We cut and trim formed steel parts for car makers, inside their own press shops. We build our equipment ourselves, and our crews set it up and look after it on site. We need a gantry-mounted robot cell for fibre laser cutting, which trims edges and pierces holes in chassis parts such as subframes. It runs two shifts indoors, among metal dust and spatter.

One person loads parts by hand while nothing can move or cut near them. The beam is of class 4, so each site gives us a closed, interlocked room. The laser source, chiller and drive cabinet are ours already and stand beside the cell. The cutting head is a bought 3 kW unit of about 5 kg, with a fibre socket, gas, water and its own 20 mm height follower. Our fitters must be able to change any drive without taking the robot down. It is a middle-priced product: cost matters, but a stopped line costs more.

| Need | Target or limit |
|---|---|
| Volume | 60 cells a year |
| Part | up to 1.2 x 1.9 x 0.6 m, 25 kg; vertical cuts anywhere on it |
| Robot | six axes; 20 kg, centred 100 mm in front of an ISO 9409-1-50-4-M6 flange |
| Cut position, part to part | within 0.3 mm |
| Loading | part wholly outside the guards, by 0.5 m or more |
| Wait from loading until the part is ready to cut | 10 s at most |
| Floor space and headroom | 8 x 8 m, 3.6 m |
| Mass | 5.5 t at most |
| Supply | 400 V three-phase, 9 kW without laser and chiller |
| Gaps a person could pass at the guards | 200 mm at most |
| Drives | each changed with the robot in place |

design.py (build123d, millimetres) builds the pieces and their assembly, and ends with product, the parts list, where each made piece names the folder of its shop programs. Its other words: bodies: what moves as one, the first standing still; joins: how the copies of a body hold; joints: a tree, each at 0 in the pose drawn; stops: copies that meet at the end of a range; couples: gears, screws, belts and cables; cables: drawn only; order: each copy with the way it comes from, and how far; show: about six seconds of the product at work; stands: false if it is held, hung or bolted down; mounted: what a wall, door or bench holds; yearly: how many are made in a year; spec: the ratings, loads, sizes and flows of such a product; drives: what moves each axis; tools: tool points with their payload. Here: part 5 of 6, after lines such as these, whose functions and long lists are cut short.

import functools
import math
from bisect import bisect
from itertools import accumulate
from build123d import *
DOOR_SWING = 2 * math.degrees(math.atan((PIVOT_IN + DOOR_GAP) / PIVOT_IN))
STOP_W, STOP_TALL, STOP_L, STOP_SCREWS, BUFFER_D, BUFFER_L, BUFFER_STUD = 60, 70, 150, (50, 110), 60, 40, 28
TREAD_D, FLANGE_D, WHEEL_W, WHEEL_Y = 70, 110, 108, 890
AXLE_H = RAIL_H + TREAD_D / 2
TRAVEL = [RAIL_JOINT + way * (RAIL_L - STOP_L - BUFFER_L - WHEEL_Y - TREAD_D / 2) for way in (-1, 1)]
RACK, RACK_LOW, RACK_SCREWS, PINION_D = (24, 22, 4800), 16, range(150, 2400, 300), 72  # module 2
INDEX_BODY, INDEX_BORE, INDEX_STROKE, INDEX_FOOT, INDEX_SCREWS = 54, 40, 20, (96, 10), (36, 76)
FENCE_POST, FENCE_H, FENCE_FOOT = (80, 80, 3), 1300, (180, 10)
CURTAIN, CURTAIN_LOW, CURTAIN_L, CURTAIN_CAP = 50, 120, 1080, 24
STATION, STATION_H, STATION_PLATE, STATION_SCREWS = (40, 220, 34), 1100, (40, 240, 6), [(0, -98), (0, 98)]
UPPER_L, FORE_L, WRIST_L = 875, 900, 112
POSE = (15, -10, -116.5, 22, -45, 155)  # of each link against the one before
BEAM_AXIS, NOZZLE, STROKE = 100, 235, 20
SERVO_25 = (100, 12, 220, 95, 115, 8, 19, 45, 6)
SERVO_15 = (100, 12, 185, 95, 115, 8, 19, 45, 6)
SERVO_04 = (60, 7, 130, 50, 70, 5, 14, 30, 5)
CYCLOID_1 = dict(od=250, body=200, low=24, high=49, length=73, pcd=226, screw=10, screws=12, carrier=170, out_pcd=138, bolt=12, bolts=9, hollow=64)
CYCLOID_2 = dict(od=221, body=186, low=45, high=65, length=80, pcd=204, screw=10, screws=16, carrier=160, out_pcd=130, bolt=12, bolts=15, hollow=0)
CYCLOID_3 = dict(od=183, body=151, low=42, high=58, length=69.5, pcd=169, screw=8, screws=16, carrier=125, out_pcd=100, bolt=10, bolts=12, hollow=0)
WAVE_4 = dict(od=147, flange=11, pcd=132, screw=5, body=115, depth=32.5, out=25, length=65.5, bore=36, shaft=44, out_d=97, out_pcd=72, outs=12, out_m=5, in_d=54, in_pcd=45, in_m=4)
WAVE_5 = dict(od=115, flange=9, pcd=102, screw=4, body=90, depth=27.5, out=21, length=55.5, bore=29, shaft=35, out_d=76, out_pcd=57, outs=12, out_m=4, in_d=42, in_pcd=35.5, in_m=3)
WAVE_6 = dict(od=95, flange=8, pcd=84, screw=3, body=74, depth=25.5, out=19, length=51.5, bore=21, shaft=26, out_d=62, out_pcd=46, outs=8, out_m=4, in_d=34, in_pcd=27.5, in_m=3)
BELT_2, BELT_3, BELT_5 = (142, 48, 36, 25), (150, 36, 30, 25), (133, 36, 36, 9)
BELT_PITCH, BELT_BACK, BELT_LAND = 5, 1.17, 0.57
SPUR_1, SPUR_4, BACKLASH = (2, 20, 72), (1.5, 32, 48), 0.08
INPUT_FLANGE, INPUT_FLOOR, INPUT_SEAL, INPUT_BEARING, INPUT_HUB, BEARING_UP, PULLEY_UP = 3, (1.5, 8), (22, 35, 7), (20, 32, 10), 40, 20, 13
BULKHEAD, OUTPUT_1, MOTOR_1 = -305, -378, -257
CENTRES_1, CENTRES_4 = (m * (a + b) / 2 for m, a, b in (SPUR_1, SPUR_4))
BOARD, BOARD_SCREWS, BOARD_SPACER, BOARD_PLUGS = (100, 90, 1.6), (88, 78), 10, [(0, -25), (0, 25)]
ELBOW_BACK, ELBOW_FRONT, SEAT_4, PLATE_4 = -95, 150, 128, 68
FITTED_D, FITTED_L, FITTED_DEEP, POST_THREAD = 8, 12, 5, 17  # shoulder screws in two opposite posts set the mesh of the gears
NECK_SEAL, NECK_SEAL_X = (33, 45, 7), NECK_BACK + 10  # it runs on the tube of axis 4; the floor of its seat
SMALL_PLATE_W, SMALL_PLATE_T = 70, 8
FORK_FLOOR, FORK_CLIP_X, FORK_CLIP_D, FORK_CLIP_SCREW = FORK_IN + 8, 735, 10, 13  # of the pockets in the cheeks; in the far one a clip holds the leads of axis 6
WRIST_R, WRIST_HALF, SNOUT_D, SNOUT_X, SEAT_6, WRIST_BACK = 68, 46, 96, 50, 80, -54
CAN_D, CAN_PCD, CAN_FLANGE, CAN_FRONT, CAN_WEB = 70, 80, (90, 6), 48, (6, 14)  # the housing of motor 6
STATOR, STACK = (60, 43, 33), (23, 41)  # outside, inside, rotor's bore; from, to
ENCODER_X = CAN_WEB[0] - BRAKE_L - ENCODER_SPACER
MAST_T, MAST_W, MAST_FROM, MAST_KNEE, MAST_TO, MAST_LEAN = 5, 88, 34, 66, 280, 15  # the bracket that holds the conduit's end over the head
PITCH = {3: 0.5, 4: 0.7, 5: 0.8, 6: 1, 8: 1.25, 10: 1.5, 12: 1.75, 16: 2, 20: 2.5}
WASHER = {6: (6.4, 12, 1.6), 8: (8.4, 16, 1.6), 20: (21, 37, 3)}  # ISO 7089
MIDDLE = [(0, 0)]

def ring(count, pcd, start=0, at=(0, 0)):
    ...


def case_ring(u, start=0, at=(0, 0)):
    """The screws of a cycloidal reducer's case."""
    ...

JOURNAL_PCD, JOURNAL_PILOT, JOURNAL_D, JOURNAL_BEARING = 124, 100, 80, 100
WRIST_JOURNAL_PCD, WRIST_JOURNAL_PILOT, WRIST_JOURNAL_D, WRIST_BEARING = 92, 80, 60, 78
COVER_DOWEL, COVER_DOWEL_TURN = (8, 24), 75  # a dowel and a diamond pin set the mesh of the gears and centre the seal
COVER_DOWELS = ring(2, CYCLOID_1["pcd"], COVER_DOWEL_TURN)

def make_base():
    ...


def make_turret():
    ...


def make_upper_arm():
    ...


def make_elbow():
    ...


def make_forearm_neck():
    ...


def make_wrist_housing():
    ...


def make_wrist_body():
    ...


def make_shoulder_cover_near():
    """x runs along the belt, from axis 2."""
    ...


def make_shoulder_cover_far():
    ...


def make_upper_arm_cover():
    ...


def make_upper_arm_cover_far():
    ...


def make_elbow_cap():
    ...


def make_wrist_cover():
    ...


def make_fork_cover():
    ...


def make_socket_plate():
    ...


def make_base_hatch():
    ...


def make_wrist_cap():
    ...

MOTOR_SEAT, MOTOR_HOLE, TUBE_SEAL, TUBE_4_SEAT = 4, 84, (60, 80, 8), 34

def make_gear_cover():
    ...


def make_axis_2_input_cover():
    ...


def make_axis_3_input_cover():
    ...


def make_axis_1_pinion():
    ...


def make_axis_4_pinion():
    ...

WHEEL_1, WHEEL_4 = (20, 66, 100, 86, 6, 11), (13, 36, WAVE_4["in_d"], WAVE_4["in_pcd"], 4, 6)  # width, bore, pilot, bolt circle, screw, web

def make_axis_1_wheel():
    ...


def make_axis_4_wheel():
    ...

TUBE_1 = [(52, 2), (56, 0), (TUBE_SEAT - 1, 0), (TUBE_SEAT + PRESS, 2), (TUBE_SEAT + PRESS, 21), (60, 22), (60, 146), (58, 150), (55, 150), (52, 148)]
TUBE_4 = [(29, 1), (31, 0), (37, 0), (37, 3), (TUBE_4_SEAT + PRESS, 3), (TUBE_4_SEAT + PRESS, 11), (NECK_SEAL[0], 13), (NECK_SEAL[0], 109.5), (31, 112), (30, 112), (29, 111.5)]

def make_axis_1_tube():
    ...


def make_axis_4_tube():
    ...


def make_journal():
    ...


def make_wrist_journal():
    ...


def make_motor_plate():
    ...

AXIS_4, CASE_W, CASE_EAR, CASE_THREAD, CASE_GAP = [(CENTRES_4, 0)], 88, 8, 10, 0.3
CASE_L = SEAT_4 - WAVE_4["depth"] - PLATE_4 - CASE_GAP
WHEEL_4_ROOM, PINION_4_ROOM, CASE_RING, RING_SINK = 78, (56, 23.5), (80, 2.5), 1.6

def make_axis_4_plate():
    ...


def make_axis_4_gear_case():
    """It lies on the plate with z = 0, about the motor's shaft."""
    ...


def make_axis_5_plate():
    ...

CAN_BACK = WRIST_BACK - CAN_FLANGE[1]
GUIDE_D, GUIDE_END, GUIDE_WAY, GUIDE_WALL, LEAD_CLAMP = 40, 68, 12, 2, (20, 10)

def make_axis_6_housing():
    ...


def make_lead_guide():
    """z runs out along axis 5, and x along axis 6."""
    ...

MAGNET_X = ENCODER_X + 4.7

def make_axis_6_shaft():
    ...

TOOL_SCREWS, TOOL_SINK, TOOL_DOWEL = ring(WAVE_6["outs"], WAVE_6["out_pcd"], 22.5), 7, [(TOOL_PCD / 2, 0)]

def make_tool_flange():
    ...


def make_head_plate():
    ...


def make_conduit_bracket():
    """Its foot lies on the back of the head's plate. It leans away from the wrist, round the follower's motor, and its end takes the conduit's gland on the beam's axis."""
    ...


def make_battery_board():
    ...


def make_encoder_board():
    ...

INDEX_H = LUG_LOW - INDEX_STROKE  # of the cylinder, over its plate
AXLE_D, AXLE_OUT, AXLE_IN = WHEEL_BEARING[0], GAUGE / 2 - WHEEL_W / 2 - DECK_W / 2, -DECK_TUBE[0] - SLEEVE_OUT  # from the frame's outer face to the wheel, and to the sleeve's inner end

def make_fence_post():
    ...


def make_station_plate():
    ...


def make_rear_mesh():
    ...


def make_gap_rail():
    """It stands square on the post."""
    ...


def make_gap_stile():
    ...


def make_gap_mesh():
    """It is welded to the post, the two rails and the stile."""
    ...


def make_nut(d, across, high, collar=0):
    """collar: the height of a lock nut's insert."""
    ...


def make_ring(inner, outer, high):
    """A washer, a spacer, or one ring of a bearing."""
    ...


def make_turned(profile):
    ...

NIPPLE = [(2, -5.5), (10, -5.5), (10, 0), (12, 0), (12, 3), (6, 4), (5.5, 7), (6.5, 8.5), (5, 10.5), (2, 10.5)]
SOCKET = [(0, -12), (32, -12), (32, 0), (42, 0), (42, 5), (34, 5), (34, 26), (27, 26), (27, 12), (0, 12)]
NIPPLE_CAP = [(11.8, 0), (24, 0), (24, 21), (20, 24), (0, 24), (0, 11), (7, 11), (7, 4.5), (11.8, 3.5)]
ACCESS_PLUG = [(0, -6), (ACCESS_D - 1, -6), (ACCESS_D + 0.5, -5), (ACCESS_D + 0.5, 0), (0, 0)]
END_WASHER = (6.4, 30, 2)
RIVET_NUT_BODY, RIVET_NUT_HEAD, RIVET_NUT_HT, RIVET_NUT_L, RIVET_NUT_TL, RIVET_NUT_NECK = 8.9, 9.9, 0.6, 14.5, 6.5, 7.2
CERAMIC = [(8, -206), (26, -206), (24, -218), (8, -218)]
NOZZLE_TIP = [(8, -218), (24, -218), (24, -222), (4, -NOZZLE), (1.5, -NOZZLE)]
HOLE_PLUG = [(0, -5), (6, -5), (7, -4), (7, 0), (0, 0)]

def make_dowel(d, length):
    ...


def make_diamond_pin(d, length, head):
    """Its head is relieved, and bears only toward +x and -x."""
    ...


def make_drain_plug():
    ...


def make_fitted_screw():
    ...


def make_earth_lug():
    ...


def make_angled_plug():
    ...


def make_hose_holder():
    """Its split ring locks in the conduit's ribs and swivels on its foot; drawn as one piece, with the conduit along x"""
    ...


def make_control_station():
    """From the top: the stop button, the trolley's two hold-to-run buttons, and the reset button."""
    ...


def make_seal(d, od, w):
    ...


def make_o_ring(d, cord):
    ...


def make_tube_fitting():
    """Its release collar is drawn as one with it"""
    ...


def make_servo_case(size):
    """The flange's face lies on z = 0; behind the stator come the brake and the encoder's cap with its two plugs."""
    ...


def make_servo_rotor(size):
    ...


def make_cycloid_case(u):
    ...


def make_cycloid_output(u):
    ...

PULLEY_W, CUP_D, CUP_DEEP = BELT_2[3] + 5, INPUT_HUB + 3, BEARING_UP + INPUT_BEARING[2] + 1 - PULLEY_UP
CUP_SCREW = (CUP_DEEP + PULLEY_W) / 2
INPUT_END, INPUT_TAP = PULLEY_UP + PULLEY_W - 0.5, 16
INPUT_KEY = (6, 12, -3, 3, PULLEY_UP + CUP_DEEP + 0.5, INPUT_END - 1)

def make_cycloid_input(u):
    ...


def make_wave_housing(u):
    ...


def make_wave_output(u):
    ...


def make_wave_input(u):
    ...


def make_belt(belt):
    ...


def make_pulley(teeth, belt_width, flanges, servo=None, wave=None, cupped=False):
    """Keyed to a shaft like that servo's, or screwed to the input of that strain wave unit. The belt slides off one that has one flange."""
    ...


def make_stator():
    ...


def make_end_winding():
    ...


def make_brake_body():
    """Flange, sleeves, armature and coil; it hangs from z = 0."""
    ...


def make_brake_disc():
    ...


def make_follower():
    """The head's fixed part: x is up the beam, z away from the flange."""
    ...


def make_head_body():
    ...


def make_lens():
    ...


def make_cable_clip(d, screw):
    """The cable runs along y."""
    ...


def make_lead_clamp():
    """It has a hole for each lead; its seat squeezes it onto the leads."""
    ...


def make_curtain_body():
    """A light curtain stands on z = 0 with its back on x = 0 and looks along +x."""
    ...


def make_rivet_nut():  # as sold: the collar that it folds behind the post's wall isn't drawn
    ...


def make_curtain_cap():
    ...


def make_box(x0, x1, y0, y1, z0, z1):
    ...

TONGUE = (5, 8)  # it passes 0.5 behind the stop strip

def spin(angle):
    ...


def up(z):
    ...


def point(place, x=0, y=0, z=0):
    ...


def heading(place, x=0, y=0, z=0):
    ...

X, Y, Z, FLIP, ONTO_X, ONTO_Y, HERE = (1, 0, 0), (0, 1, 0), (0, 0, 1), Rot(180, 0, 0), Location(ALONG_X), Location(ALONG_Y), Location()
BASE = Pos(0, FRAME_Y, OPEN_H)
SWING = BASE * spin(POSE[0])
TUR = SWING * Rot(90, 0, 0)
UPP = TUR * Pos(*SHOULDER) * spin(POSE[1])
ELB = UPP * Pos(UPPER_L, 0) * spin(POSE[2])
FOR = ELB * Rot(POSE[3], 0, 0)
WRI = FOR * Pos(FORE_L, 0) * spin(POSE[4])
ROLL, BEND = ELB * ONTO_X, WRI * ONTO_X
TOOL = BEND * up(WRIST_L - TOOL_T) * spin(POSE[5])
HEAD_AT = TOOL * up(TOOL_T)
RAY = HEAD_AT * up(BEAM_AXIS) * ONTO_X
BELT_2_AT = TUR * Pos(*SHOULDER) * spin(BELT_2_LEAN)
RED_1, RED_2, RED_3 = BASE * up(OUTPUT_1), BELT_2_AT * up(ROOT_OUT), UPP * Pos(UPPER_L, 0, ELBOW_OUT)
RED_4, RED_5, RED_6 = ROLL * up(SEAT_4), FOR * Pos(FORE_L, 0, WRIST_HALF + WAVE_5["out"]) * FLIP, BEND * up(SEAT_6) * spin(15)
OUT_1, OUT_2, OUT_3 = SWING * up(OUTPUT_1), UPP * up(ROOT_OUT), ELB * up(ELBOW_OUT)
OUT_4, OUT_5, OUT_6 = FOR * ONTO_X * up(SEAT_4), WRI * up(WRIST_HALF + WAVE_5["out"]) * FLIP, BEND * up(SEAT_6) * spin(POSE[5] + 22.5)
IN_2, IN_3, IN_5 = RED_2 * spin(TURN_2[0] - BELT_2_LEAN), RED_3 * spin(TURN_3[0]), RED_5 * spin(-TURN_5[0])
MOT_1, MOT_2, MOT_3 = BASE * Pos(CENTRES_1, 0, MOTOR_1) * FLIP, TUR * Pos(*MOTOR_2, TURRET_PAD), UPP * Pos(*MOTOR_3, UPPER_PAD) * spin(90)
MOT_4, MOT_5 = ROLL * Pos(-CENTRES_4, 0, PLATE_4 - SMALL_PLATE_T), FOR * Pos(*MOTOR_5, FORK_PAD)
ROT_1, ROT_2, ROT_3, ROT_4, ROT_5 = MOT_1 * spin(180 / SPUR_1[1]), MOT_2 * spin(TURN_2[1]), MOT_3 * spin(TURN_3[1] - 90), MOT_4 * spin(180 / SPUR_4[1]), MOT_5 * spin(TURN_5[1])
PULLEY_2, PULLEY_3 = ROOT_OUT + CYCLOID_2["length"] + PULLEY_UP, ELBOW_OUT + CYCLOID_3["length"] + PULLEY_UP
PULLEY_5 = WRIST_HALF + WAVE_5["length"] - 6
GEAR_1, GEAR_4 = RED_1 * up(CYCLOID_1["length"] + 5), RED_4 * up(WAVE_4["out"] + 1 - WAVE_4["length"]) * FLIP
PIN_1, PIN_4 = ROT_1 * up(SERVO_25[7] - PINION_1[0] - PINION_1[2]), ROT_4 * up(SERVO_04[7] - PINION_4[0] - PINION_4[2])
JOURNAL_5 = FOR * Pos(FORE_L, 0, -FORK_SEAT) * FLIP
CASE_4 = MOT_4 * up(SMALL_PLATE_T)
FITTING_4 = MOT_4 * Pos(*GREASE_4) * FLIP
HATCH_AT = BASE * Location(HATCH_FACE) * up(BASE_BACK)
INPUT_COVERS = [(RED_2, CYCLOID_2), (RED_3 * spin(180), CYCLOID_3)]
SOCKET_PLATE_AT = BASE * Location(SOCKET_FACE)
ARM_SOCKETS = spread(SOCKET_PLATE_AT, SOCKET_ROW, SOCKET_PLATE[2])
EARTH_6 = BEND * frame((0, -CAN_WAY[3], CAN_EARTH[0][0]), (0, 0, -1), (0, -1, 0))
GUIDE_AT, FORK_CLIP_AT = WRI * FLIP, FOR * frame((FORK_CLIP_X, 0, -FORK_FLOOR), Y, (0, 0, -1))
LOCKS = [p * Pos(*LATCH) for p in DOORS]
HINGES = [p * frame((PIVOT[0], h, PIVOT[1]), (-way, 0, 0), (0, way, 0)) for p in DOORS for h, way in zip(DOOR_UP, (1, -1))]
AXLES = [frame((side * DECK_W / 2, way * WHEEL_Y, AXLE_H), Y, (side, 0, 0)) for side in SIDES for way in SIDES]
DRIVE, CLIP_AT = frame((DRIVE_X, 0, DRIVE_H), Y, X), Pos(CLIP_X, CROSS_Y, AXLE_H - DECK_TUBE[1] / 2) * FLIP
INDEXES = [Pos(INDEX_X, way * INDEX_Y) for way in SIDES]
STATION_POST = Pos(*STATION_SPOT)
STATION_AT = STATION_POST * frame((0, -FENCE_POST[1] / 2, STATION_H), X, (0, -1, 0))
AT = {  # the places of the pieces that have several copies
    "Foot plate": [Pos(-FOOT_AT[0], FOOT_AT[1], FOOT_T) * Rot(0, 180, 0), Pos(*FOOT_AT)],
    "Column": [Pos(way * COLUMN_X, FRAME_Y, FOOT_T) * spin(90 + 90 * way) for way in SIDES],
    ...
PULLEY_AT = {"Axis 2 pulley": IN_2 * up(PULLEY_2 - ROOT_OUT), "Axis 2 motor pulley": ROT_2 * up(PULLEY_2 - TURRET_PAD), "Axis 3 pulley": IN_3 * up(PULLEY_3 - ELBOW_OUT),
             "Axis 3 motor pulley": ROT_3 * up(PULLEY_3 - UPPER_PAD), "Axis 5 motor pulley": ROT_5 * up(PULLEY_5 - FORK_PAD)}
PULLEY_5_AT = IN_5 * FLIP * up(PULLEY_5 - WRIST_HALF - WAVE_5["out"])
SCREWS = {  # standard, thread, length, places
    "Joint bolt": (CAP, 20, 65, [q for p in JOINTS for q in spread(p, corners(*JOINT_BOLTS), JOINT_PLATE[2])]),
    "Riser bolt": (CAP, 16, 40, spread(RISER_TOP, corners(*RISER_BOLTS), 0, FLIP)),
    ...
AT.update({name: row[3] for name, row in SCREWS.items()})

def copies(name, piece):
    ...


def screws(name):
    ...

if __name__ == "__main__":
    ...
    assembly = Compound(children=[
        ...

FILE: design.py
        *copies("Rear mesh", make_rear_mesh()),  # Rear mesh
        *copies("Gap mesh", make_gap_mesh()),  # Gap mesh
        *copies("Gap rail", make_gap_rail()),  # Gap rail
        *copies("Gap stile", make_gap_stile()),  # Gap stile
        STATION_POST * up(FENCE_FOOT[1]) * make_fence_post(),  # Station post-1
        STATION_AT * make_station_plate(),  # Station plate-1
        STATION_AT * up(STATION_PLATE[2]) * make_control_station(),  # Control station-1
        *screws("Station screw"),  # Station screw
        *copies("Rivet nut", make_rivet_nut()),  # Rivet nut
        *copies("Light curtain", make_curtain_body()),  # Light curtain
        *copies("Light curtain window", make_box(CURTAIN - 2, CURTAIN, -17, 17, CURTAIN_CAP, CURTAIN_L - CURTAIN_CAP)),  # Light curtain window
        *copies("Light curtain cap", make_curtain_cap()),  # Light curtain cap
        *screws("Curtain screw"),  # Curtain screw
        BASE * make_base(),  # Base-1
        *screws("Base bolt"),  # Base bolt
        SOCKET_PLATE_AT * make_socket_plate(),  # Socket plate-1
        *screws("Socket plate screw"),  # Socket plate screw
        *copies("Arm motor socket", make_turned(SOCKET)),  # Arm motor socket
        ARM_SOCKETS[2] * make_turned(SOCKET),  # Arm signal socket-1
        *copies("Arm socket nut", make_nut(32, 41, 5)),  # Arm socket nut
        *copies("Arm motor plug", make_angled_plug()),  # Arm motor plug
        ARM_SOCKETS[2] * make_angled_plug(),  # Arm signal plug-1
        HATCH_AT * make_base_hatch(),  # Base hatch-1
        *screws("Hatch screw"),  # Hatch screw
        HATCH_AT * FLIP * up(BOARD_SPACER) * make_battery_board(),  # Battery board-1
        *copies("Board spacer", make_ring(3.2, 6, BOARD_SPACER)),  # Board spacer
        *screws("Board screw"),  # Board screw
        *copies("Grease nipple", make_turned(NIPPLE)),  # Grease nipple
        *copies("Nipple cap", make_turned(NIPPLE_CAP)),  # Nipple cap
        *screws("Vent plug"),  # Vent plug
        *copies("Drain plug", make_drain_plug()),  # Drain plug
        RED_1 * make_cycloid_case(CYCLOID_1),  # Axis 1 reducer case-1
        OUT_1 * make_cycloid_output(CYCLOID_1),  # Axis 1 reducer output-1
        RED_1 * make_cycloid_input(CYCLOID_1),  # Axis 1 reducer input-1
        *screws("Axis 1 case screw"),  # Axis 1 case screw
        *screws("Axis 1 sunk screw"),  # Axis 1 sunk screw
        *screws("Axis 1 output bolt"),  # Axis 1 output bolt
        GEAR_1 * make_axis_1_wheel(),  # Axis 1 wheel-1
        *screws("Axis 1 wheel screw"),  # Axis 1 wheel screw
        PIN_1 * make_axis_1_pinion(),  # Axis 1 pinion-1
        BASE * up(BULKHEAD) * make_gear_cover(),  # Gear cover-1
        BASE * Pos(*COVER_DOWELS[0], BULKHEAD - COVER_DOWEL[1] / 2) * make_dowel(*COVER_DOWEL),  # Gear cover dowel-1
        BASE * Pos(*COVER_DOWELS[1], BULKHEAD - COVER_DOWEL[1] / 2) * spin(COVER_DOWEL_TURN + 90) * make_diamond_pin(*COVER_DOWEL, COVER_DOWEL[1] / 2),  # Gear cover diamond pin-1
        BASE * up(MOTOR_1) * FLIP * make_seal(*TUBE_SEAL),  # Tube seal-1
        *copies("Large motor", make_servo_case(SERVO_25)),  # Large motor
        *copies("Large motor rotor", make_servo_rotor(SERVO_25)),  # Large motor rotor
        *screws("Axis 1 motor screw"),  # Axis 1 motor screw
        *screws("Set screw"),  # Set screw
        TUR * make_turret(),  # Turret-1
        SWING * up(OUTPUT_1 - TUBE_1[5][1]) * make_axis_1_tube(),  # Axis 1 tube-1
        SWING * up(OUTPUT_1 - 18) * make_ring(29, TUBE_1[0][0] + 2, 20),  # Cable clamp-1
        *copies("Hole plug", make_turned(HOLE_PLUG)),  # Hole plug
        RED_2 * make_cycloid_case(CYCLOID_2),  # Axis 2 reducer case-1
        OUT_2 * make_cycloid_output(CYCLOID_2),  # Axis 2 reducer output-1
        IN_2 * make_cycloid_input(CYCLOID_2),  # Axis 2 reducer input-1
        *screws("Axis 2 case screw"),  # Axis 2 case screw
        *screws("Axis 2 output bolt"),  # Axis 2 output bolt
        INPUT_COVERS[0][0] * make_axis_2_input_cover(),  # Axis 2 input cover-1
        *copies("Input seal", make_seal(*INPUT_SEAL)),  # Input seal
        *copies("Input bearing inner ring", make_ring(INPUT_BEARING[0], 25.2, INPUT_BEARING[2])),  # Input bearing inner ring
        *copies("Input bearing outer ring", make_ring(25.8, *INPUT_BEARING[1:])),  # Input bearing outer ring
        *copies("Pulley key", make_box(*INPUT_KEY)),  # Pulley key
        *copies("Pulley washer", make_ring(*END_WASHER)),  # Pulley washer
        *screws("Pulley screw"),  # Pulley screw
        *copies("Motor plate", make_motor_plate()),  # Motor plate
        *screws("Axis 2 motor screw"),  # Axis 2 motor screw
        *copies("Axis 2 plate washer", make_ring(*WASHER[8])),  # Axis 2 plate washer
        *screws("Axis 2 plate screw"),  # Axis 2 plate screw
        PULLEY_AT["Axis 2 pulley"] * make_pulley(BELT_2[1], BELT_2[3], 1, SERVO_25, cupped=True),  # Axis 2 pulley-1
        PULLEY_AT["Axis 2 motor pulley"] * make_pulley(BELT_2[2], BELT_2[3], 2, SERVO_25),  # Axis 2 motor pulley-1
        BELT_2_AT * up(PULLEY_2 + 2.5) * make_belt(BELT_2),  # Axis 2 belt-1
        *copies("Journal", make_journal()),  # Journal
        *copies("Journal bearing inner ring", make_ring(JOURNAL_D, 89.7, 10)),  # Journal bearing inner ring
        *copies("Journal bearing outer ring", make_ring(90.3, JOURNAL_BEARING, 10)),  # Journal bearing outer ring
        *copies("Journal seal", make_seal(JOURNAL_D, JOURNAL_BEARING, 10)),  # Journal seal
        *screws("Axis 2 journal screw"),  # Axis 2 journal screw
        BELT_2_AT * make_shoulder_cover_near(),  # Shoulder cover near-1
        BELT_2_AT * make_shoulder_cover_far(),  # Shoulder cover far-1
        *screws("Shoulder cover screw"),  # Shoulder cover screw
        *copies("Hose holder", make_hose_holder()),  # Hose holder
        *screws("Holder screw"),  # Holder screw
        *copies("Holder nut", make_nut(5, 8, 4.7, 1.5)),  # Holder nut
        UPP * make_upper_arm(),  # Upper arm-1
        RED_3 * make_cycloid_case(CYCLOID_3),  # Axis 3 reducer case-1
        OUT_3 * make_cycloid_output(CYCLOID_3),  # Axis 3 reducer output-1
        IN_3 * make_cycloid_input(CYCLOID_3),  # Axis 3 reducer input-1
        *screws("Axis 3 case screw"),  # Axis 3 case screw
        *screws("Axis 3 output bolt"),  # Axis 3 output bolt
        INPUT_COVERS[1][0] * make_axis_3_input_cover(),  # Axis 3 input cover-1
        MOT_3 * make_servo_case(SERVO_15),  # Medium motor-1
        ROT_3 * make_servo_rotor(SERVO_15),  # Medium motor rotor-1
        *screws("Axis 3 motor screw"),  # Axis 3 motor screw
        *copies("Axis 3 plate washer", make_ring(*WASHER[8])),  # Axis 3 plate washer
        *screws("Axis 3 plate screw"),  # Axis 3 plate screw
        PULLEY_AT["Axis 3 pulley"] * make_pulley(BELT_3[1], BELT_3[3], 1, SERVO_25, cupped=True),  # Axis 3 pulley-1
        PULLEY_AT["Axis 3 motor pulley"] * make_pulley(BELT_3[2], BELT_3[3], 2, SERVO_15),  # Axis 3 motor pulley-1
        UPP * Pos(UPPER_L, 0, PULLEY_3 + 2.5) * spin(180) * make_belt(BELT_3),  # Axis 3 belt-1
        *screws("Axis 3 journal screw"),  # Axis 3 journal screw
        UPP * make_upper_arm_cover(),  # Upper arm cover-1
        UPP * FLIP * make_upper_arm_cover_far(),  # Upper arm cover far-1
        *screws("Upper arm cover screw"),  # Upper arm cover screw
        ELB * make_elbow(),  # Elbow-1
        RED_4 * make_wave_housing(WAVE_4),  # Axis 4 reducer housing-1
        OUT_4 * make_wave_output(WAVE_4),  # Axis 4 reducer output-1
        RED_4 * make_wave_input(WAVE_4),  # Axis 4 reducer input-1
        *screws("Axis 4 case screw"),  # Axis 4 case screw
        *screws("Axis 4 output screw"),  # Axis 4 output screw
        GEAR_4 * make_axis_4_wheel(),  # Axis 4 wheel-1
        *screws("Axis 4 wheel screw"),  # Axis 4 wheel screw
        PIN_4 * make_axis_4_pinion(),  # Axis 4 pinion-1
        MOT_4 * make_axis_4_plate(),  # Axis 4 plate-1
        CASE_4 * make_axis_4_gear_case(),  # Axis 4 gear case-1
        *screws("Gear case screw"),  # Gear case screw
        CASE_4 * Pos(CENTRES_4, 0, CASE_L + (CASE_GAP - RING_SINK) / 2) * make_o_ring(*CASE_RING),  # Gear case O-ring-1
        FITTING_4 * make_tube_fitting(),  # Grease fitting-1
        *screws("Axis 4 vent plug"),  # Axis 4 vent plug
        ROLL * up(PLATE_4 - SMALL_PLATE_T - TUBE_4[3][1]) * make_axis_4_tube(),  # Axis 4 tube-1
        *copies("Small motor", make_servo_case(SERVO_04)),  # Small motor
        *copies("Small motor rotor", make_servo_rotor(SERVO_04)),  # Small motor rotor
        *screws("Axis 4 motor screw"),  # Axis 4 motor screw
        *screws("Axis 4 plate screw"),  # Axis 4 plate screw
        *copies("Axis 4 fitted screw", make_fitted_screw()),  # Axis 4 fitted screw
        ELB * make_elbow_cap(),  # Elbow cap-1
        *screws("Elbow cap screw"),  # Elbow cap screw
        FOR * make_forearm_neck(),  # Forearm neck-1
        FOR * ONTO_X * up(NECK_SEAL_X) * FLIP * make_seal(*NECK_SEAL),  # Neck seal-1
        FOR * make_wrist_housing(),  # Wrist housing-1
        *copies("Neck dowel", make_dowel(6, 16)),  # Neck dowel
        *screws("Neck screw"),  # Neck screw
        *copies("Access plug", make_turned(ACCESS_PLUG)),  # Access plug
        RED_5 * make_wave_housing(WAVE_5),  # Axis 5 reducer housing-1
        OUT_5 * make_wave_output(WAVE_5),  # Axis 5 reducer output-1
        IN_5 * make_wave_input(WAVE_5),  # Axis 5 reducer input-1
        *screws("Axis 5 case screw"),  # Axis 5 case screw
        *screws("Axis 5 output screw"),  # Axis 5 output screw
        MOT_5 * make_axis_5_plate(),  # Axis 5 plate-1
        *screws("Axis 5 motor screw"),  # Axis 5 motor screw
        *copies("Axis 5 plate washer", make_ring(*WASHER[6])),  # Axis 5 plate washer
        *screws("Axis 5 plate screw"),  # Axis 5 plate screw
        PULLEY_5_AT * make_pulley(BELT_5[1], BELT_5[3], 1, wave=WAVE_5),  # Axis 5 pulley-1
        *screws("Axis 5 pulley screw"),  # Axis 5 pulley screw
        PULLEY_AT["Axis 5 motor pulley"] * make_pulley(BELT_5[2], BELT_5[3], 2, SERVO_04),  # Axis 5 motor pulley-1
        FOR * Pos(FORE_L, 0, PULLEY_5 + 2.5) * spin(180) * make_belt(BELT_5),  # Axis 5 belt-1
        JOURNAL_5 * make_wrist_journal(),  # Wrist journal-1
        WRI * up(-WRIST_HALF) * make_ring(WRIST_JOURNAL_D, 68.7, 10),  # Wrist bearing inner ring-1
        WRI * up(-WRIST_HALF) * make_ring(69.3, WRIST_BEARING, 10),  # Wrist bearing outer ring-1
        *screws("Axis 5 journal screw"),  # Axis 5 journal screw
        *copies("Wrist cover", make_wrist_cover()),  # Wrist cover
        *copies("Fork cover", make_fork_cover()),  # Fork cover
        *screws("Wrist cover screw"),  # Wrist cover screw
        WRI * make_wrist_body(),  # Wrist body-1
        RED_6 * make_wave_housing(WAVE_6),  # Axis 6 reducer housing-1
        OUT_6 * make_wave_output(WAVE_6),  # Axis 6 reducer output-1
        BEND * up(SEAT_6) * make_wave_input(WAVE_6),  # Axis 6 reducer input-1
        *screws("Axis 6 case screw"),  # Axis 6 case screw
        BEND * make_axis_6_housing(),  # Axis 6 housing-1
        EARTH_6 * make_earth_lug(),  # Earth lug-1
        *screws("Earth screw"),  # Earth screw
        GUIDE_AT * make_lead_guide(),  # Lead guide-1
        *screws("Lead guide screw"),  # Lead guide screw
        GUIDE_AT * up(GUIDE_END - LEAD_CLAMP[1]) * make_lead_clamp(),  # Lead clamp-1
        FORK_CLIP_AT * make_cable_clip(FORK_CLIP_D, FORK_CLIP_SCREW),  # Fork clip-1
        *screws("Fork clip screw"),  # Fork clip screw
        BEND * make_stator(),  # Axis 6 stator-1
        *copies("Axis 6 winding", make_end_winding()),  # Axis 6 winding
        BEND * up(STACK[0]) * make_ring(STATOR[2], STATOR[1] - 1.2, STACK[1] - STACK[0]),  # Axis 6 rotor-1
        BEND * make_axis_6_shaft(),  # Axis 6 shaft-1
        *screws("Axis 6 rotor screw"),  # Axis 6 rotor screw
        BEND * up(CAN_WEB[1] - 6) * make_ring(8, 10.6, 5),  # Rotor bearing inner ring-1
        BEND * up(CAN_WEB[1] - 6) * make_ring(11.2, 16, 5),  # Rotor bearing outer ring-1
        BEND * up(CAN_WEB[0]) * make_brake_body(),  # Axis 6 brake-1
        BEND * up(CAN_WEB[0]) * make_brake_disc(),  # Axis 6 brake disc-1
        BEND * up(MAGNET_X - 2.5) * make_turned([(0, 0), (6, 0), (6, 2.5), (0, 2.5)]),  # Encoder magnet-1
        BEND * up(ENCODER_X - BOARD[2]) * make_encoder_board(),  # Encoder board-1
        *screws("Axis 6 brake screw"),  # Axis 6 brake screw
        BEND * up(CAN_BACK) * FLIP * make_wrist_cap(),  # Wrist cap-1
        *screws("Wrist cap screw"),  # Wrist cap screw
        TOOL * make_tool_flange(),  # Tool flange-1
        *screws("Tool flange screw"),  # Tool flange screw
        HEAD_AT * Pos(*TOOL_DOWEL[0], -8) * make_dowel(6, 16),  # Tool dowel-1
        HEAD_AT * make_head_plate(),  # Head plate-1
        *screws("Head plate screw"),  # Head plate screw
        HEAD_AT * up(-MAST_T) * make_conduit_bracket(),  # Conduit bracket-1
        *screws("Conduit bracket screw"),  # Conduit bracket screw
        *copies("Head dowel", make_dowel(6, 16)),  # Head dowel
        HEAD_AT * make_follower(),  # Head follower-1
        *screws("Head screw"),  # Head screw
        HEAD_AT * make_head_body(),  # Cutting head-1
        *copies("Head lens", make_lens()),  # Head lens
        *copies("Head window", make_turned([(0, 0), (30, 0), (30, 5), (0, 5)])),  # Head window
        RAY * make_turned(CERAMIC),  # Nozzle ceramic-1
        RAY * make_turned(NOZZLE_TIP),  # Nozzle-1
    ])


# ================================================================ product
def named(*names):
    """The copies of these pieces; "Name-2" stands for that copy alone."""
    return [copy for name in names for copy in ([name] if name.rpartition("-")[2].isdigit() else [f"{name}-{k + 1}" for k in range(len(AT.get(name, "1")))])]


def some(name, *numbers):
    return [f"{name}-{k}" for k in numbers]


def made(material, finish, *names):
    return {name: {"folder": name.lower().replace(" ", "_"), "material": material, "finish": finish} for name in names}


def bought(name, material, finish, grams, threads=()):
    return {"bought": name, "material": material, "finish": finish, "grams": grams, **({"threads": list(threads)} if threads else {})}


def thread(d, z0, z1, spots=MIDDLE, male=False, pitch=None, on=HERE):
    return [{"male": male, "d": d, "pitch": pitch or PITCH[d], "from": point(on, x, y, z0), "to": point(on, x, y, z1)} for x, y in spots]


def servo(name, title, grams):
    return {name: bought(title, "aluminium 6061-T6", "black paint", round(0.8 * grams)), name + " rotor": bought(title, "steel C45", "steel", round(0.2 * grams))}


def cycloid(axis, u, title, grams):
    case = thread(u["screw"], u["high"], u["low"], case_ring(u)) if u["hollow"] else ()
    shaft = thread(6, u["length"] + 5, u["length"] - 7, ring(6, WHEEL_1[3])) if u["hollow"] else thread(6, u["length"] + INPUT_END, u["length"] + INPUT_END - INPUT_TAP)
    return {f"Axis {axis} reducer {part}": bought(title, "alloy steel 42CrMo4", "steel", g, threads) for part, g, threads in zip(("case", "output", "input"), grams, (case, (), shaft))}


def wave(axis, u, title, grams):
    low = u["out"] + 1 - u["length"]
    threads = ((), thread(u["out_m"], u["out"], u["out"] - 1.5 * u["out_m"], ring(u["outs"], u["out_pcd"])), thread(u["in_m"], low, low + 4.5, ring(6, u["in_pcd"])))
    return {f"Axis {axis} reducer {part}": bought(title, "alloy steel 42CrMo4", "steel", g, t) for part, g, t in zip(("housing", "output", "input"), grams, threads)}


def belt_set(axis, belt, shafts, grams):
    teeth, n1, n2, width = belt
    pulleys = {}
    for name, n, shaft, g in zip(("pulley", "motor pulley"), (n1, n2), shafts, grams):
        cupped = bool(shaft) and name == "pulley"
        bore_is = f"bore {shaft} with keyway" + f", recessed {CUP_D} x {CUP_DEEP}" * cupped if shaft else "flange bore"
        grub = thread(5, shaft / 2, n * BELT_PITCH / (2 * math.pi) - 3, [(CUP_SCREW if cupped else (width + 5) / 2, 0)], on=ONTO_Y) if shaft else ()
        pulleys[f"Axis {axis} {name}"] = bought(f"timing pulley HTD 5M, {n} teeth, {width} wide, {bore_is}", "aluminium 6061-T6", "aluminium", g, grub)
    grade = ", high-torque grade with aramid cords, 1000 N" * (axis < 4)  # at their peaks axes 2 and 3 pull 630 and 430 N
    return {**pulleys, f"Axis {axis} belt": bought(f"timing belt HTD {teeth * BELT_PITCH}-5M-{width}{grade}", "rubber CR", "black rubber", grams[2])}


STEEL, SHEET, C45, GEAR_STEEL, ALU, CAST_ALU = "mild steel S235", "steel DC01", "steel C45", "case-hardening steel 16MnCr5", "aluminium 6061-T6", "aluminium A356"
GREY, RED, ARM_RED, BLACK, YELLOW, DARK, PALE = "#d9d9d7 paint", "#ee3d17 paint", "#c9472a paint", "#1d1d1d paint", "#f2e60d paint", "#585052 paint", "#dfe3ee paint"
HEAD_UNIT, CURTAIN_UNIT = "3D fibre laser cutting head 3 kW, QBH, with capacitive sensor and 20 mm servo follower, 24 V", "safety light curtain type 4, 1030 high, 24 V 5 W"
LOCK_UNIT, GEAR_MOTOR, RACK_SET = "quarter-turn cabinet lock with escutcheon and key cylinder", "servo gear motor 750 W 230 V, planetary 20 to 1, with brake and absolute encoder", "rack and pinion set, module 2, 36 teeth, 4800 long"
MOTOR_6, BRAKE_6 = "frameless servo motor 60 x 18, potted windings, 230 V 300 W, 0.7 N m", "spring brake 56, 1 N m, 24 V 7 W"
JOURNAL_UNIT, WRIST_UNIT = "sealed ball bearing 61816, 80 x 100 x 10", "sealed ball bearing 61812, 60 x 78 x 10"
INPUT_UNIT = "sealed double-row angular contact ball bearing 3804, 20 x 32 x 10"
INDEX_UNIT = "shot-pin air cylinder 40 x 20, 6 bar, with guided and ground pin 15, round or diamond, 5/2 solenoid valve 24 V 2 W and two end switches"

PIECES = {
    **made(STEEL, BLACK, "Foot plate", "Column", "Lower box", "Lower box lid", "Joint plate", "Beam", "Knee brace", "Riser", "Riser rib", "Riser flange", "Riser pad", "Arm seat", "Hoop bar", "Stay bar", "Hoop hanger", "Trim"),
    **made(SHEET, GREY, "Beam cover", "End cover left", "End cover right", "Leg side", "Inner door side", "Outer door side", "Leg front", "Leg head left", "Leg head right", "Beam end", "Leg rear cover", "Service door"),
    **made(SHEET, BLACK, "Middle soffit", "Side soffit", "Cable tray"),
    **made(SHEET, RED, "Leg panel left", "Leg panel right", "Panel rib"),
    **made(STEEL, GREY, "Door stop", "Door bracket"),
    **made(STEEL, DARK, "Rail foot", "Rail web", "Rack web", "Rail head", "Tray strap", "Index plate", "Fixture plate", "Support post", "Rest block", "Rest bridge", "Rest foot", "Clamp pad"),
    **made(SHEET, DARK, "Chain tray"),
    **made(STEEL, "zinc steel", "Gear plate", "End stop"),
    **made(STEEL, PALE, "Trolley side", "Trolley end", "Trolley cross tube", "Axle sleeve", "Drive bracket", "Drive clamp", "Tow bar", "Index lug"),
    **made(SHEET, PALE, "Pinion hood"),
    **made(STEEL, "#a8a8a8 paint", "Conduit bracket"),
    **made("aluminium 5052-H32", PALE, "Deck"),
    **made(C45, "zinc steel", "Trolley wheel", "Guide wheel"),
    **made("alloy steel 42CrMo4", "blackened steel", "Wheel axle"),
    **made(STEEL, YELLOW, "Fence post", "Gate post", "Post foot", "Post cap", "Gap mesh", "Gap rail", "Gap stile", "Station plate"),
    "Station post": made(STEEL, YELLOW, "Fence post")["Fence post"],
    **made(SHEET, YELLOW, "Side mesh", "Rear mesh"),
    **made("cast iron", BLACK, "Base"),
    **made("ductile iron", ARM_RED, "Turret"),
    **made(CAST_ALU, ARM_RED, "Upper arm", "Forearm neck", "Wrist housing"),
    **made(CAST_ALU, BLACK, "Elbow"),
    **made("PA12", ARM_RED, "Shoulder cover near", "Shoulder cover far", "Upper arm cover", "Upper arm cover far"),
    **made("PA12", BLACK, "Elbow cap"),
    **made("PA12", "white plastic", "Lead guide"),
    **made("aluminium 5052-H32", ARM_RED, "Wrist cover", "Fork cover"),
    **made("aluminium 5052-H32", "aluminium", "Socket plate"),
    **made("aluminium 5052-H32", BLACK, "Base hatch"),
    **made(ALU, "black anodised aluminium", "Wrist body", "Axis 6 housing", "Wrist cap"),
    **made(ALU, "aluminium", "Gear cover", "Axis 2 input cover", "Axis 3 input cover", "Motor plate", "Axis 4 plate", "Axis 4 gear case", "Axis 5 plate", "Head plate"),
    **made(GEAR_STEEL, "steel", "Axis 1 pinion", "Axis 1 wheel", "Axis 4 pinion", "Axis 4 wheel"),
    **made(C45, "blackened steel", "Axis 1 tube", "Axis 4 tube", "Journal", "Wrist journal", "Axis 6 shaft", "Tool flange"),
    **made("FR4", "green plastic", "Battery board", "Encoder board"),
    **{name: {"bought": f"{standard} M{d}x{length}"} for name, (standard, d, length, _) in SCREWS.items()},
    **{name: {"bought": standard} for name, standard in (
        ("Joint nut", "ISO4032 M20"), ("Axle nut", "ISO7040 M20"), ("Trim nut", "ISO4032 M6"), ("Clinch nut", "CLINCH M6"), ("Rib nut", "CLINCH M6"),
        ("Seat dowel", "ISO2338 12x32"), ("Fixture dowel", "ISO2338 12x20"), ("Neck dowel", "ISO2338 6x16"), ("Head dowel", "ISO2338 6x16"), ("Rail dowel", "ISO2338 8x30"), ("Gear cover dowel", "ISO2338 8x24"),
        ("Small clinch nut", "CLINCH M5"), ("Holder nut", "ISO7040 M5"), ("Gear case O-ring", "ORING 80x2.5"),
        ("Tool dowel", "ISO2338 6x16"), ("Wheel bearing inner ring", "BEARING 6205"), ("Wheel bearing outer ring", "BEARING 6205"), ("Rotor bearing inner ring", "BEARING 688"),
        ("Rotor bearing outer ring", "BEARING 688"), ("Axle nut washer", "ISO7089 M20"), ("Fixture washer", "ISO7089 M8"), ("Axis 2 plate washer", "ISO7089 M8"), ("Axis 3 plate washer", "ISO7089 M8"),
        ("Axis 5 plate washer", "ISO7089 M6"))},
    **{name: bought(f"diamond locating pin {size}, m6, hardened", "bearing steel 100Cr6", "steel", grams)
       for name, size, grams in (("Seat diamond pin", "12 x 32", 23), ("Fixture diamond pin", "12 x 20", 15), ("Gear cover diamond pin", "8 x 24", 8))},
    "Axis 4 fitted screw": bought("shoulder screw 8 x 12, M6, 12.9", "alloy steel 42CrMo4", "blackened steel", 12, thread(6, -FITTED_L, -FITTED_L - 11, male=True)),
    "Trim stud": {"bought": "STUD M6x12", "finish": BLACK},
    "Door washer": bought("nylon washer 8.4 x 16 x 2", "PA6", "white plastic", 0.4),
    "Door pivot": bought("slotted shoulder screw DIN 923 M6 x 4", C45, "zinc steel", 6, thread(6, 0, -9, male=True)),
    "Door lock": bought(LOCK_UNIT, "zinc", "#cfcfcf paint", 260, thread(22, 0, 4.5, male=True, pitch=1.5)),
    "Door lock cylinder": bought(LOCK_UNIT, "zinc", "black paint", 40),
    "Door lock knob": bought(LOCK_UNIT, "zinc", "black paint", 60, thread(4, TONGUE[1] - 0.1, -2)),
    "Door lock tongue": bought(LOCK_UNIT, STEEL, "zinc steel", 30),
    **{name: bought(f"supply inlet from the cabinet, panel connector M32, keyed, {rating}", "brass C360", "nickel", 120, thread(32, 0, -12, male=True, pitch=1.5))
       for name, rating in (("Mains socket", "230 V 6 A, with earth and the safety circuit's poles"), ("Signal socket", "26 poles, 24 V 5 A"), ("Motor socket", "12 poles, 400 V 25 A"),
                            ("Head socket", "12 poles and one coaxial, 24 V 3 A"))},
    **{name: {**bought(f"rubber grommet for a {size} mm panel", "rubber", "black rubber", grams), "flexible": True}
       for name, size, grams in (("Cable grommet", "8 mm hole, 8 x 5, 1.5", 0.5), ("Soffit grommet", "80 mm hole, split, gripping three leads, 1.5", 62), ("Deck grommet", "18 mm hole, push-in sleeve 18.5 x 13 x 13", 3))},
    **{f"Arm {kind} socket": bought(f"panel connector M32, keyed, {rating}", "brass C360", "nickel", 120, thread(32, 0, -12, male=True, pitch=1.5) + thread(34, 26, 10, male=True, pitch=1.5))
       for kind, rating in (("motor", "12 poles, 400 V 25 A"), ("signal", "26 poles, 24 V 5 A"))},
    **{f"Arm {kind} plug": bought(f"angled cable plug M32 with coupling nut, keyed, {rating}", "zinc", "nickel", 210, thread(34, 12, 26, pitch=1.5))
       for kind, rating in (("motor", "12 poles, 400 V 25 A"), ("signal", "26 poles, 24 V 5 A"))},
    "Arm socket nut": bought("lock nut M32 x 1.5", "brass C360", "nickel", 22, thread(32, 0, 5, pitch=1.5)),
    "Conduit gland": bought("split conduit gland M40 that locks in the ribs, with half of 4.5 m of corrugated conduit NW 29", "PA6", "black plastic", 45, thread(40, 0, -12, male=True, pitch=1.5)),
    "Conduit nut": bought("lock nut M40 x 1.5", "PA6", "black plastic", 6, thread(40, 0, 6, pitch=1.5)),
    "Hose holder": bought("swivelling clamp with a ribbed insert that locks corrugated conduit NW 29", "PA6-GF30", "black plastic", 70),
    "Chain bracket": bought("end bracket of an energy chain 18 x 13 inside, R 75, with half of its 2650 mm", "PA6-GF30", "black plastic", 16),
    "Control station": bought("control station 40 x 220: latching red mushroom stop switch, two hold-to-run buttons and a reset button, two channels each, 24 V 3 A", "PA6", "yellow plastic", 260),
    "Earth lug": bought("crimp ring terminal M4, 0.5-1.5 mm2, serrated, bare", "copper", "tin", 1),
    "Service gland": bought("split cable gland M32", "PA6", "grey plastic", 30, thread(32, 0, -12, male=True, pitch=1.5)),
    "Socket nut": bought("lock nut M32 x 1.5", "brass C360", "nickel", 22, thread(32, 0, 5, pitch=1.5)),
    "Stop button": bought("latching red mushroom stop switch, 22 mm, two NC contacts, 24 V 3 A", "PA6", "red plastic", 60, thread(22, 0, -10, male=True, pitch=1.5)),
    "Panel nut": bought("lock nut M22 x 1.5", "brass C360", "nickel", 7, thread(22, 0, 3, pitch=1.5)),
    "Earth stud": bought("flanged earthing weld stud M5 x 12 with ring lug, lock washer and nut", STEEL, "copper", 5),
    "DIN rail": bought("top-hat rail EN 60715, 35 x 7.5, 260 long", STEEL, "zinc steel", 90),
    "Safety relay": bought("configurable safety relay 24 V 5 W, ten two-channel inputs, two stop groups of 3 NO 6 A", "PA6", "yellow plastic", 280),
    "Power supply": bought("DIN rail power supply 230 V to 24 V 10 A, fused", "aluminium 5052-H32", "aluminium", 700),
    "Terminal block": bought("DIN rail terminals 10 x 4 mm2, with earth and fuse", "PA6", "grey plastic", 120),
    "Buffer": bought("rubber buffer 60 x 40, stud M10 x 28", "rubber NR", "#8d8d90 rubber", 190, thread(10, 0, -BUFFER_STUD, male=True)),
    "Rack": bought(RACK_SET, C45, "steel", 19000),
    "Rack pinion": bought(RACK_SET, C45, "steel", 620),
    "Trolley gear motor": bought(GEAR_MOTOR, ALU, "black paint", 5200),
    "Trolley gear motor shaft": bought(GEAR_MOTOR, C45, "steel", 800),
    "Track plug": bought("hybrid cable plug M23, keyed, with earth, 630 V 15 A", "brass C360", "nickel", 150),
    "Index cylinder": bought(INDEX_UNIT, ALU, "aluminium", 900),
    **{name: bought(INDEX_UNIT, "bearing steel 100Cr6", "steel", 170) for name in ("Index pin", "Index diamond pin")},
    "Index bush": bought("headed drill bush DIN 172 A 15 x 22 x 16, hardened and ground", "bearing steel 100Cr6", "steel", 29),
    "Index plug": bought("hybrid cable plug M23, keyed, 8 poles with earth, 24 V 3 A, and an air line of 6 bar", "brass C360", "nickel", 150),
    "Axle washer": bought("large washer ISO7093 M10, 30 x 2.5", STEEL, "zinc steel", 12),
    "Shell foot washer": bought("heavy washer DIN 7349 M6, 17 x 3", STEEL, "zinc steel", 4.6),

    "Handle": bought("bridge handle 240, PA6", "PA6-GF30", "black plastic", 290),
    "Clamp knob": bought("star knob 50, M10x20 stud, DIN 6336", "PA6-GF30", "black plastic", 58, thread(10, 0, -20, male=True)),
    "Cable clip": bought("P-clip 12 mm, band 12 wide, rubber-lined steel, M5", STEEL, "zinc steel", 7),
    "Fork clip": bought("P-clip 10 mm, band 12 wide, rubber-lined steel, M5", STEEL, "zinc steel", 6.5),
    "Lead clamp": bought("slit rubber clamping insert 21 x 10 for three leads", "rubber NBR", "black rubber", 4),
    "Workpiece": {**bought("pressed car subframe, the work being cut", SHEET, "#a9a7a5 paint", 18000), "prop": True},
    "Rivet nut": bought("blind rivet nut M6, reduced head, sheet 0.5-3, steel", STEEL, "zinc steel", 3.36, thread(6, RIVET_NUT_HT - RIVET_NUT_L + RIVET_NUT_TL, RIVET_NUT_HT - RIVET_NUT_L)),
    "Light curtain": bought(CURTAIN_UNIT, ALU, YELLOW, 2300),
    "Light curtain window": bought(CURTAIN_UNIT, "acrylic", "#55555a plastic", 80),
    "Light curtain cap": bought(CURTAIN_UNIT, "PA6", "black plastic", 60),
    "Board spacer": bought("spacer sleeve 3.2 x 6 x 10", ALU, "aluminium", 0.6),
    "Grease nipple": bought("grease nipple M10, DIN 71412 A, straight", STEEL, "zinc steel", 7, thread(10, 0, -5.5, male=True)),
    "Cable clamp": bought("split rubber cable clamp sleeve 54 x 29 x 20", "rubber NBR", "black rubber", 40),
    "Hole plug": bought("silicone blanking plug 7 x 5", "silicone", "black rubber", 0.2),
    "Access plug": bought("silicone blanking plug 14.5 x 6", "silicone", "#c9472a rubber", 1.1),
    "Drain plug": bought("screw plug M10 x 6 with a sealing collar", STEEL, "zinc steel", 6, thread(10, 0, -6, male=True)),
    "Nipple cap": bought("rubber guard cap 24 x 24 for a grease nipple", "rubber NBR", "black rubber", 11),
    "Input seal": bought("rotary shaft seal 22 x 35 x 7, type A, nbr", "rubber NBR", "black rubber", 7),
    "Input bearing inner ring": bought(INPUT_UNIT, "bearing steel 100Cr6", "steel", 11),
    "Input bearing outer ring": bought(INPUT_UNIT, "bearing steel 100Cr6", "steel", 15),
    "Pulley key": bought("parallel key DIN6885 B 6 x 6 x 10, steel C45", C45, "steel", 2.8),
    "Pulley washer": bought("wide washer M6, 6.4 x 30 x 2", STEEL, "zinc steel", 10.6),
    "Tube seal": bought("rotary shaft seal 60 x 80 x 8, type A, nbr", "rubber NBR", "black rubber", 38),
    "Neck seal": bought("rotary shaft seal 33 x 45 x 7, type A, nbr", "rubber NBR", "black rubber", 9),
    "Grease fitting": bought("push-in fitting M6, 6 mm tube, straight, 10 bar", "brass C360", "nickel", 11, thread(6, 0, -5, male=True)),
    "Journal seal": bought("rotary shaft seal 80 x 100 x 10, type A, nbr", "rubber NBR", "black rubber", 62),
    "Journal bearing inner ring": bought(JOURNAL_UNIT, "bearing steel 100Cr6", "steel", 63),
    "Journal bearing outer ring": bought(JOURNAL_UNIT, "bearing steel 100Cr6", "steel", 70),
    "Wrist bearing inner ring": bought(WRIST_UNIT, "bearing steel 100Cr6", "steel", 48),
    "Wrist bearing outer ring": bought(WRIST_UNIT, "bearing steel 100Cr6", "steel", 54),
    **servo("Large motor", "AC servo motor 2.5 kW 400 V, 8 N m, flange 100, with 24 V brake and absolute encoder", 9000),
    **servo("Medium motor", "AC servo motor 1.5 kW 400 V, 4.8 N m, flange 100, with 24 V brake and absolute encoder", 6000),
    **servo("Small motor", "AC servo motor 400 W 230 V, 1.3 N m, flange 60, with shaft seal, 24 V brake and absolute encoder", 1600),
    **cycloid(1, CYCLOID_1, "hollow cycloidal reducer 100C, 36.75 to 1, 980 N m, with output seal", (9500, 8500, 1500)),
    **cycloid(2, CYCLOID_2, "cycloidal reducer 125N, 145.61 to 1, 1225 N m, with output seal", (5200, 8200, 500)),
    **cycloid(3, CYCLOID_3, "cycloidal reducer 60N, 121 to 1, 600 N m, with output seal", (4000, 4450, 450)),
    **wave(4, WAVE_4, "strain wave reducer, hollow unit 32, 50 to 1, 76 N m, bore 36", (3060, 900, 400)),
    **wave(5, WAVE_5, "strain wave reducer, hollow unit 25, 80 to 1, 63 N m, bore 29", (1428, 420, 200)),
    **wave(6, WAVE_6, "strain wave reducer, hollow unit 20, 50 to 1, 25 N m, bore 21", (938, 276, 120)),
    **belt_set(2, BELT_2, (SERVO_25[6], SERVO_25[6]), (260, 170, 65)),
    **belt_set(3, BELT_3, (SERVO_25[6], SERVO_15[6]), (110, 105, 70)),
    **belt_set(5, BELT_5, (0, SERVO_04[6]), (45, 85, 22)),
    "Axis 6 stator": bought(MOTOR_6, "electrical steel M270-35A", "steel", 150),
    "Axis 6 winding": bought(MOTOR_6, "copper", "copper", 35),
    "Axis 6 rotor": bought(MOTOR_6, C45, "nickel", 70),
    "Axis 6 brake": bought(BRAKE_6, STEEL, "zinc steel", 380),
    "Axis 6 brake disc": bought(BRAKE_6, STEEL, "steel", 25),
    "Encoder magnet": bought("diametric encoder magnet 6 x 2.5", STEEL, "nickel", 0.5),
    "Head follower": bought(HEAD_UNIT, ALU, "#a8a8a8 paint", 1900),
    "Cutting head": bought(HEAD_UNIT, ALU, "#9a9a9a paint", 2900),
    "Head lens": bought(HEAD_UNIT, "glass", "clear", 9),
    "Head window": bought(HEAD_UNIT, "glass", "clear", 8),
    "Nozzle ceramic": bought(HEAD_UNIT, "glass", "white plastic", 18),
    "Nozzle": bought(HEAD_UNIT, "copper", "chrome", 25),
}


def input_cover_set(k):
    """k: 1 at axis 2, and 2 at axis 3."""
    return [f"Axis {k + 1} input cover", f"Input seal-{k}", f"Input bearing outer ring-{k}", f"Grease nipple-{k + 2}", f"Drain plug-{k}"]


def pulley_set(k):
    return [f"{name}-{k}" for name in ("Input bearing inner ring", "Pulley key", "Pulley washer", "Pulley screw")]


def holder_set(k):
    return [f"Hose holder-{k}", *some("Holder screw", 2 * k - 1, 2 * k), *some("Holder nut", 2 * k - 1, 2 * k)]


PLUGS = {"Turret-1": range(1, 9), "Upper arm-1": range(9, 18), "Elbow-1": range(18, 26)}  # they keep dust out of the holes that held these castings
WHEELS = named("Trolley wheel", "Guide wheel")
BODIES = {
    "frame": named("Foot plate"),
    "turret": named("Turret", *some("Hole plug", *PLUGS["Turret-1"]), "Axis 1 tube", "Cable clamp", "Axis 1 reducer output", "Axis 1 output bolt", "Axis 2 reducer case", "Axis 2 case screw", "Large motor-2", "Motor plate-1", "Axis 2 motor screw", "Axis 2 plate washer", "Axis 2 plate screw",
                    "Axis 2 belt", "Journal-1", "Journal bearing inner ring-1", "Axis 2 journal screw", "Shoulder cover near", "Shoulder cover far", "Shoulder cover screw", *input_cover_set(1), *holder_set(1)),
    "upper arm": named("Upper arm", *some("Hole plug", *PLUGS["Upper arm-1"]), "Axis 2 reducer output", "Axis 2 output bolt", "Journal bearing outer ring-1", "Journal seal-1", "Axis 3 reducer case", "Axis 3 case screw", "Medium motor", "Motor plate-2",
                       "Axis 3 motor screw", "Axis 3 plate washer", "Axis 3 plate screw", "Axis 3 belt", "Journal-2", "Journal bearing inner ring-2", "Axis 3 journal screw", "Upper arm cover", "Upper arm cover far", "Upper arm cover screw",
                       *input_cover_set(2), *holder_set(2)),
    "elbow": named("Elbow", *some("Hole plug", *PLUGS["Elbow-1"]), "Axis 3 reducer output", "Axis 3 output bolt", "Journal bearing outer ring-2", "Journal seal-2", "Axis 4 reducer housing", "Axis 4 case screw", "Small motor-1", "Axis 4 plate",
                   "Axis 4 tube", "Axis 4 motor screw", "Axis 4 plate screw", "Axis 4 fitted screw", "Elbow cap", "Elbow cap screw", "Grease nipple-2", "Nipple cap-2",
                   "Axis 4 gear case", "Gear case screw", "Gear case O-ring", "Grease fitting", "Axis 4 vent plug"),
    "forearm": named("Forearm neck", "Neck seal", "Wrist housing", "Neck dowel", "Neck screw", "Axis 4 reducer output", "Axis 4 output screw", "Axis 5 reducer housing", "Axis 5 case screw", "Small motor-2", "Axis 5 plate",
                     "Axis 5 motor screw", "Axis 5 plate washer", "Axis 5 plate screw", "Axis 5 belt", "Wrist journal", "Wrist bearing inner ring", "Axis 5 journal screw", "Wrist cover", "Fork cover", "Wrist cover screw",
                     "Access plug", "Fork clip", "Fork clip screw"),
    "wrist": named("Wrist body", "Axis 5 reducer output", "Axis 5 output screw", "Wrist bearing outer ring", "Axis 6 reducer housing", "Axis 6 case screw", "Axis 6 housing", "Axis 6 stator", "Axis 6 winding",
                   "Rotor bearing outer ring", "Axis 6 brake", "Encoder board", *some("Board spacer", 5, 6, 7), "Axis 6 brake screw", "Wrist cap", "Wrist cap screw", "Earth lug", "Earth screw",
                   "Lead guide", "Lead guide screw", "Lead clamp"),
    "flange": named("Tool flange", "Axis 6 reducer output", "Tool flange screw", "Tool dowel", "Head plate", "Head plate screw", "Head dowel", "Head follower", "Head screw",
                    "Conduit bracket", "Conduit bracket screw", "Conduit gland-2", "Conduit nut-2"),
    "head": named("Cutting head", "Head lens", "Head window", "Nozzle ceramic", "Nozzle"),
    "input 1": named("Axis 1 reducer input", "Axis 1 wheel", "Axis 1 wheel screw"),
    "rotor 1": named("Large motor rotor-1", "Axis 1 pinion", "Set screw-1"),
    "input 2": named("Axis 2 reducer input", "Axis 2 pulley", "Set screw-2", *pulley_set(1)),
    "rotor 2": named("Large motor rotor-2", "Axis 2 motor pulley", "Set screw-3"),
    "input 3": named("Axis 3 reducer input", "Axis 3 pulley", "Set screw-4", *pulley_set(2)),
    "rotor 3": named("Medium motor rotor", "Axis 3 motor pulley", "Set screw-5"),
    "input 4": named("Axis 4 reducer input", "Axis 4 wheel", "Axis 4 wheel screw"),
    "rotor 4": named("Small motor rotor-1", "Axis 4 pinion", "Set screw-6"),
    "input 5": named("Axis 5 reducer input", "Axis 5 pulley", "Axis 5 pulley screw"),
    "rotor 5": named("Small motor rotor-2", "Axis 5 motor pulley", "Set screw-7"),
    "rotor 6": named("Axis 6 reducer input", "Axis 6 shaft", "Axis 6 rotor", "Axis 6 rotor screw", "Rotor bearing inner ring", "Axis 6 brake disc", "Encoder magnet"),
    "trolley": named("Deck", "Trolley side", "Trolley end", "Trolley cross tube", "Drive bracket", "Drive clamp", "Pinion hood", "Trolley gear motor", "Gear motor screw", "Cable clip", "Clip screw", "Tow bar", "Chain bracket-2", "Tow screw",
                     "Axle sleeve", "Wheel axle", "Axle nut washer", "Axle nut", "Wheel bearing inner ring", "Axle washer", "Axle screw", "Deck screw", "Index lug", "Index bush", "Deck grommet", *some("Earth stud", 7, 8),
                     "Fixture plate", "Fixture dowel", "Fixture diamond pin", "Fixture washer", "Fixture screw", "Handle", "Handle screw", "Support post", "Rest foot", "Rest block", "Rest bridge", "Rest screw", "Clamp pad", "Support screw", "Clamp knob", "Workpiece"),
    "trolley pinion": named("Trolley gear motor shaft", "Rack pinion"),
    "index 1": named("Index pin"),
    "index 2": named("Index diamond pin"),
    **{f"wheel {k}": [WHEELS[k - 1], *some("Wheel bearing outer ring", 2 * k - 1, 2 * k)] for k in range(1, 5)},
    **{f"door {k}": [f"Service door-{k}", f"Door lock-{k}", f"Door lock cylinder-{k}", f"Panel nut-{k + 2}", *["Earth stud-4"] * (k == 1)] for k in (1, 2)},
    **{f"latch {k}": [f"Door lock knob-{k}", f"Door lock tongue-{k}", f"Tongue screw-{k}"] for k in (1, 2)},
}


def hinge(name, on, moves, place, **more):
    return {"name": name, "type": "hinge", "on": on, "moves": moves, "at": point(place), "axis": heading(place, z=1), **more}


LINKS = ["frame", "turret", "upper arm", "elbow", "forearm", "wrist", "flange"]
AXES = [OUT_1, UPP, ELB, RED_4, WRI, TOOL]
LIMITS = [(-180, 180), (-90 - 155, -90 + 95), (-145, 145), (-400, 400), (-120, 120), (-400, 400)]  # of each link against the one before; the upper arm hangs straight at -90
# These are the arm's own ranges. In the cell the controller's safety-rated zones, which open the safety relay, keep it off the portal and the work and inside the fence, and the head off the wrist.
# They take the last 25 degrees of axis 2; for the conduit they hold axes 4 and 6 to 200 degrees each way, and never let the beam point back toward the elbow.
# The controller limits the acceleration of axis 3 so that the bearing of axis 4 stays under 580 N m.
INPUTS, ROTORS = [GEAR_1, IN_2, IN_3, RED_4, IN_5], [ROT_1, ROT_2, ROT_3, ROT_4, ROT_5]
PINS_DRAWN = {f"index {k}": -INDEX_STROKE for k in (1, 2)}
JOINT_LIST = [
    *(hinge(f"axis {k + 1}", LINKS[k], LINKS[k + 1], AXES[k], range=[a - POSE[k] for a in LIMITS[k]]) for k in range(6)),
    *(hinge(f"input {k + 1}", LINKS[k], f"input {k + 1}", INPUTS[k]) for k in range(5)),
    *(hinge(f"rotor {k + 1}", LINKS[k], f"rotor {k + 1}", ROTORS[k]) for k in range(5)),
    hinge("rotor 6", "wrist", "rotor 6", BEND * up(STACK[0])),
    {"name": "follower", "type": "slide", "on": "flange", "moves": "head", "at": point(HEAD_AT, z=44), "axis": heading(RAY, z=1), "range": [-STROKE / 2, STROKE / 2]},
    {"name": "trolley", "type": "slide", "on": "frame", "moves": "trolley", "at": [0, 0, AXLE_H], "axis": list(Y), "range": TRAVEL, "lifts_off": True, "after": PINS_DRAWN},
    *({"name": f"index {k}", "type": "slide", "on": "frame", "moves": f"index {k}", "at": point(p, z=INDEX_H), "axis": list(Z), "range": [-INDEX_STROKE, 0]} for k, p in enumerate(INDEXES, 1)),
    hinge("trolley pinion", "trolley", "trolley pinion", DRIVE),
    *(hinge(f"wheel {k + 1}", "trolley", f"wheel {k + 1}", p * up(AXLE_OUT + WHEEL_W / 2)) for k, p in enumerate(AXLES)),
    *(hinge(f"door {k}", "frame", f"door {k}", HINGES[2 * k - 2], range=[0, DOOR_SWING], after={f"latch {k}": 90}, holds_by="hand") for k in (1, 2)),
    *(hinge(f"latch {k}", f"door {k}", f"latch {k}", LOCKS[k - 1], range=[0, 90], holds_by=[f"Door lock knob-{k}", f"Door lock-{k}"]) for k in (1, 2)),
]
RATIOS = [36.75, 145.61, 121, -50, 80, -50]  # of each reducer's input to its axis
COUPLES = [
    *({"follows": f"input {k}" if k < 6 else "rotor 6", "drive": f"axis {k}", "ratio": RATIOS[k - 1], "between": named(f"Axis {k} reducer input", f"Axis {k} reducer output"), "unit": True} for k in range(1, 7)),
    {"follows": "rotor 1", "drive": "input 1", "ratio": SPUR_1[2] / SPUR_1[1], "between": named("Axis 1 pinion", "Axis 1 wheel")},
    {"follows": "rotor 4", "drive": "input 4", "ratio": -SPUR_4[2] / SPUR_4[1], "between": named("Axis 4 pinion", "Axis 4 wheel")},
    *({"follows": f"rotor {k}", "drive": f"input {k}", "between": named(f"Axis {k} motor pulley", f"Axis {k} pulley"), "belt": f"Axis {k} belt-1"} for k in (2, 3, 5)),
    {"follows": "trolley pinion", "drive": "trolley", "ratio": -math.degrees(2 / PINION_D), "between": named("Rack pinion", "Rack"), "unit": True},
    *({"follows": f"wheel {k}", "drive": "trolley", "between": [WHEELS[k - 1], f"Rail head-{2 if k < 3 else 4}"], "friction": True} for k in range(1, 5)),
]
DRIVES = [{"joint": joint, "by": named(*by), "rated": rated, "peak": peak, "speed": speed, "brake": joint not in ("follower", *PINS_DRAWN)} for joint, by, rated, peak, speed in (
    ("axis 1", ("Large motor-1", "Large motor rotor-1"), 840, 2400, 175),
    ("axis 2", ("Large motor-2", "Large motor rotor-2"), 1225, 2800, 175),
    ("axis 3", ("Medium motor", "Medium motor rotor"), 550, 1200, 175),
    ("axis 4", ("Small motor-1", "Small motor rotor-1"), 66, 200, 360),
    ("axis 5", ("Small motor-2", "Small motor rotor-2"), 63, 137, 360),
    ("axis 6", ("Axis 6 stator", "Axis 6 rotor"), 24, 56, 360),
    ("follower", ("Head follower", "Cutting head"), 150, 300, 200),
    ("trolley", ("Trolley gear motor", "Trolley gear motor shaft"), 1200, 3000, 500),
    ("index 1", ("Index cylinder-1", "Index pin"), 600, 750, 100),
    ("index 2", ("Index cylinder-2", "Index diamond pin"), 600, 750, 100))]


def joined(how, first, *others):
    return [[first, other, how] for other in named(*others)]


LEG_SIDES = [("Leg side-1", "Inner door side-1"), ("Outer door side-1", "Leg side-2")]  # outer, inner
HANDS = ("left", "right")
ALL_POSTS = named("Fence post", "Gate post", "Station post")
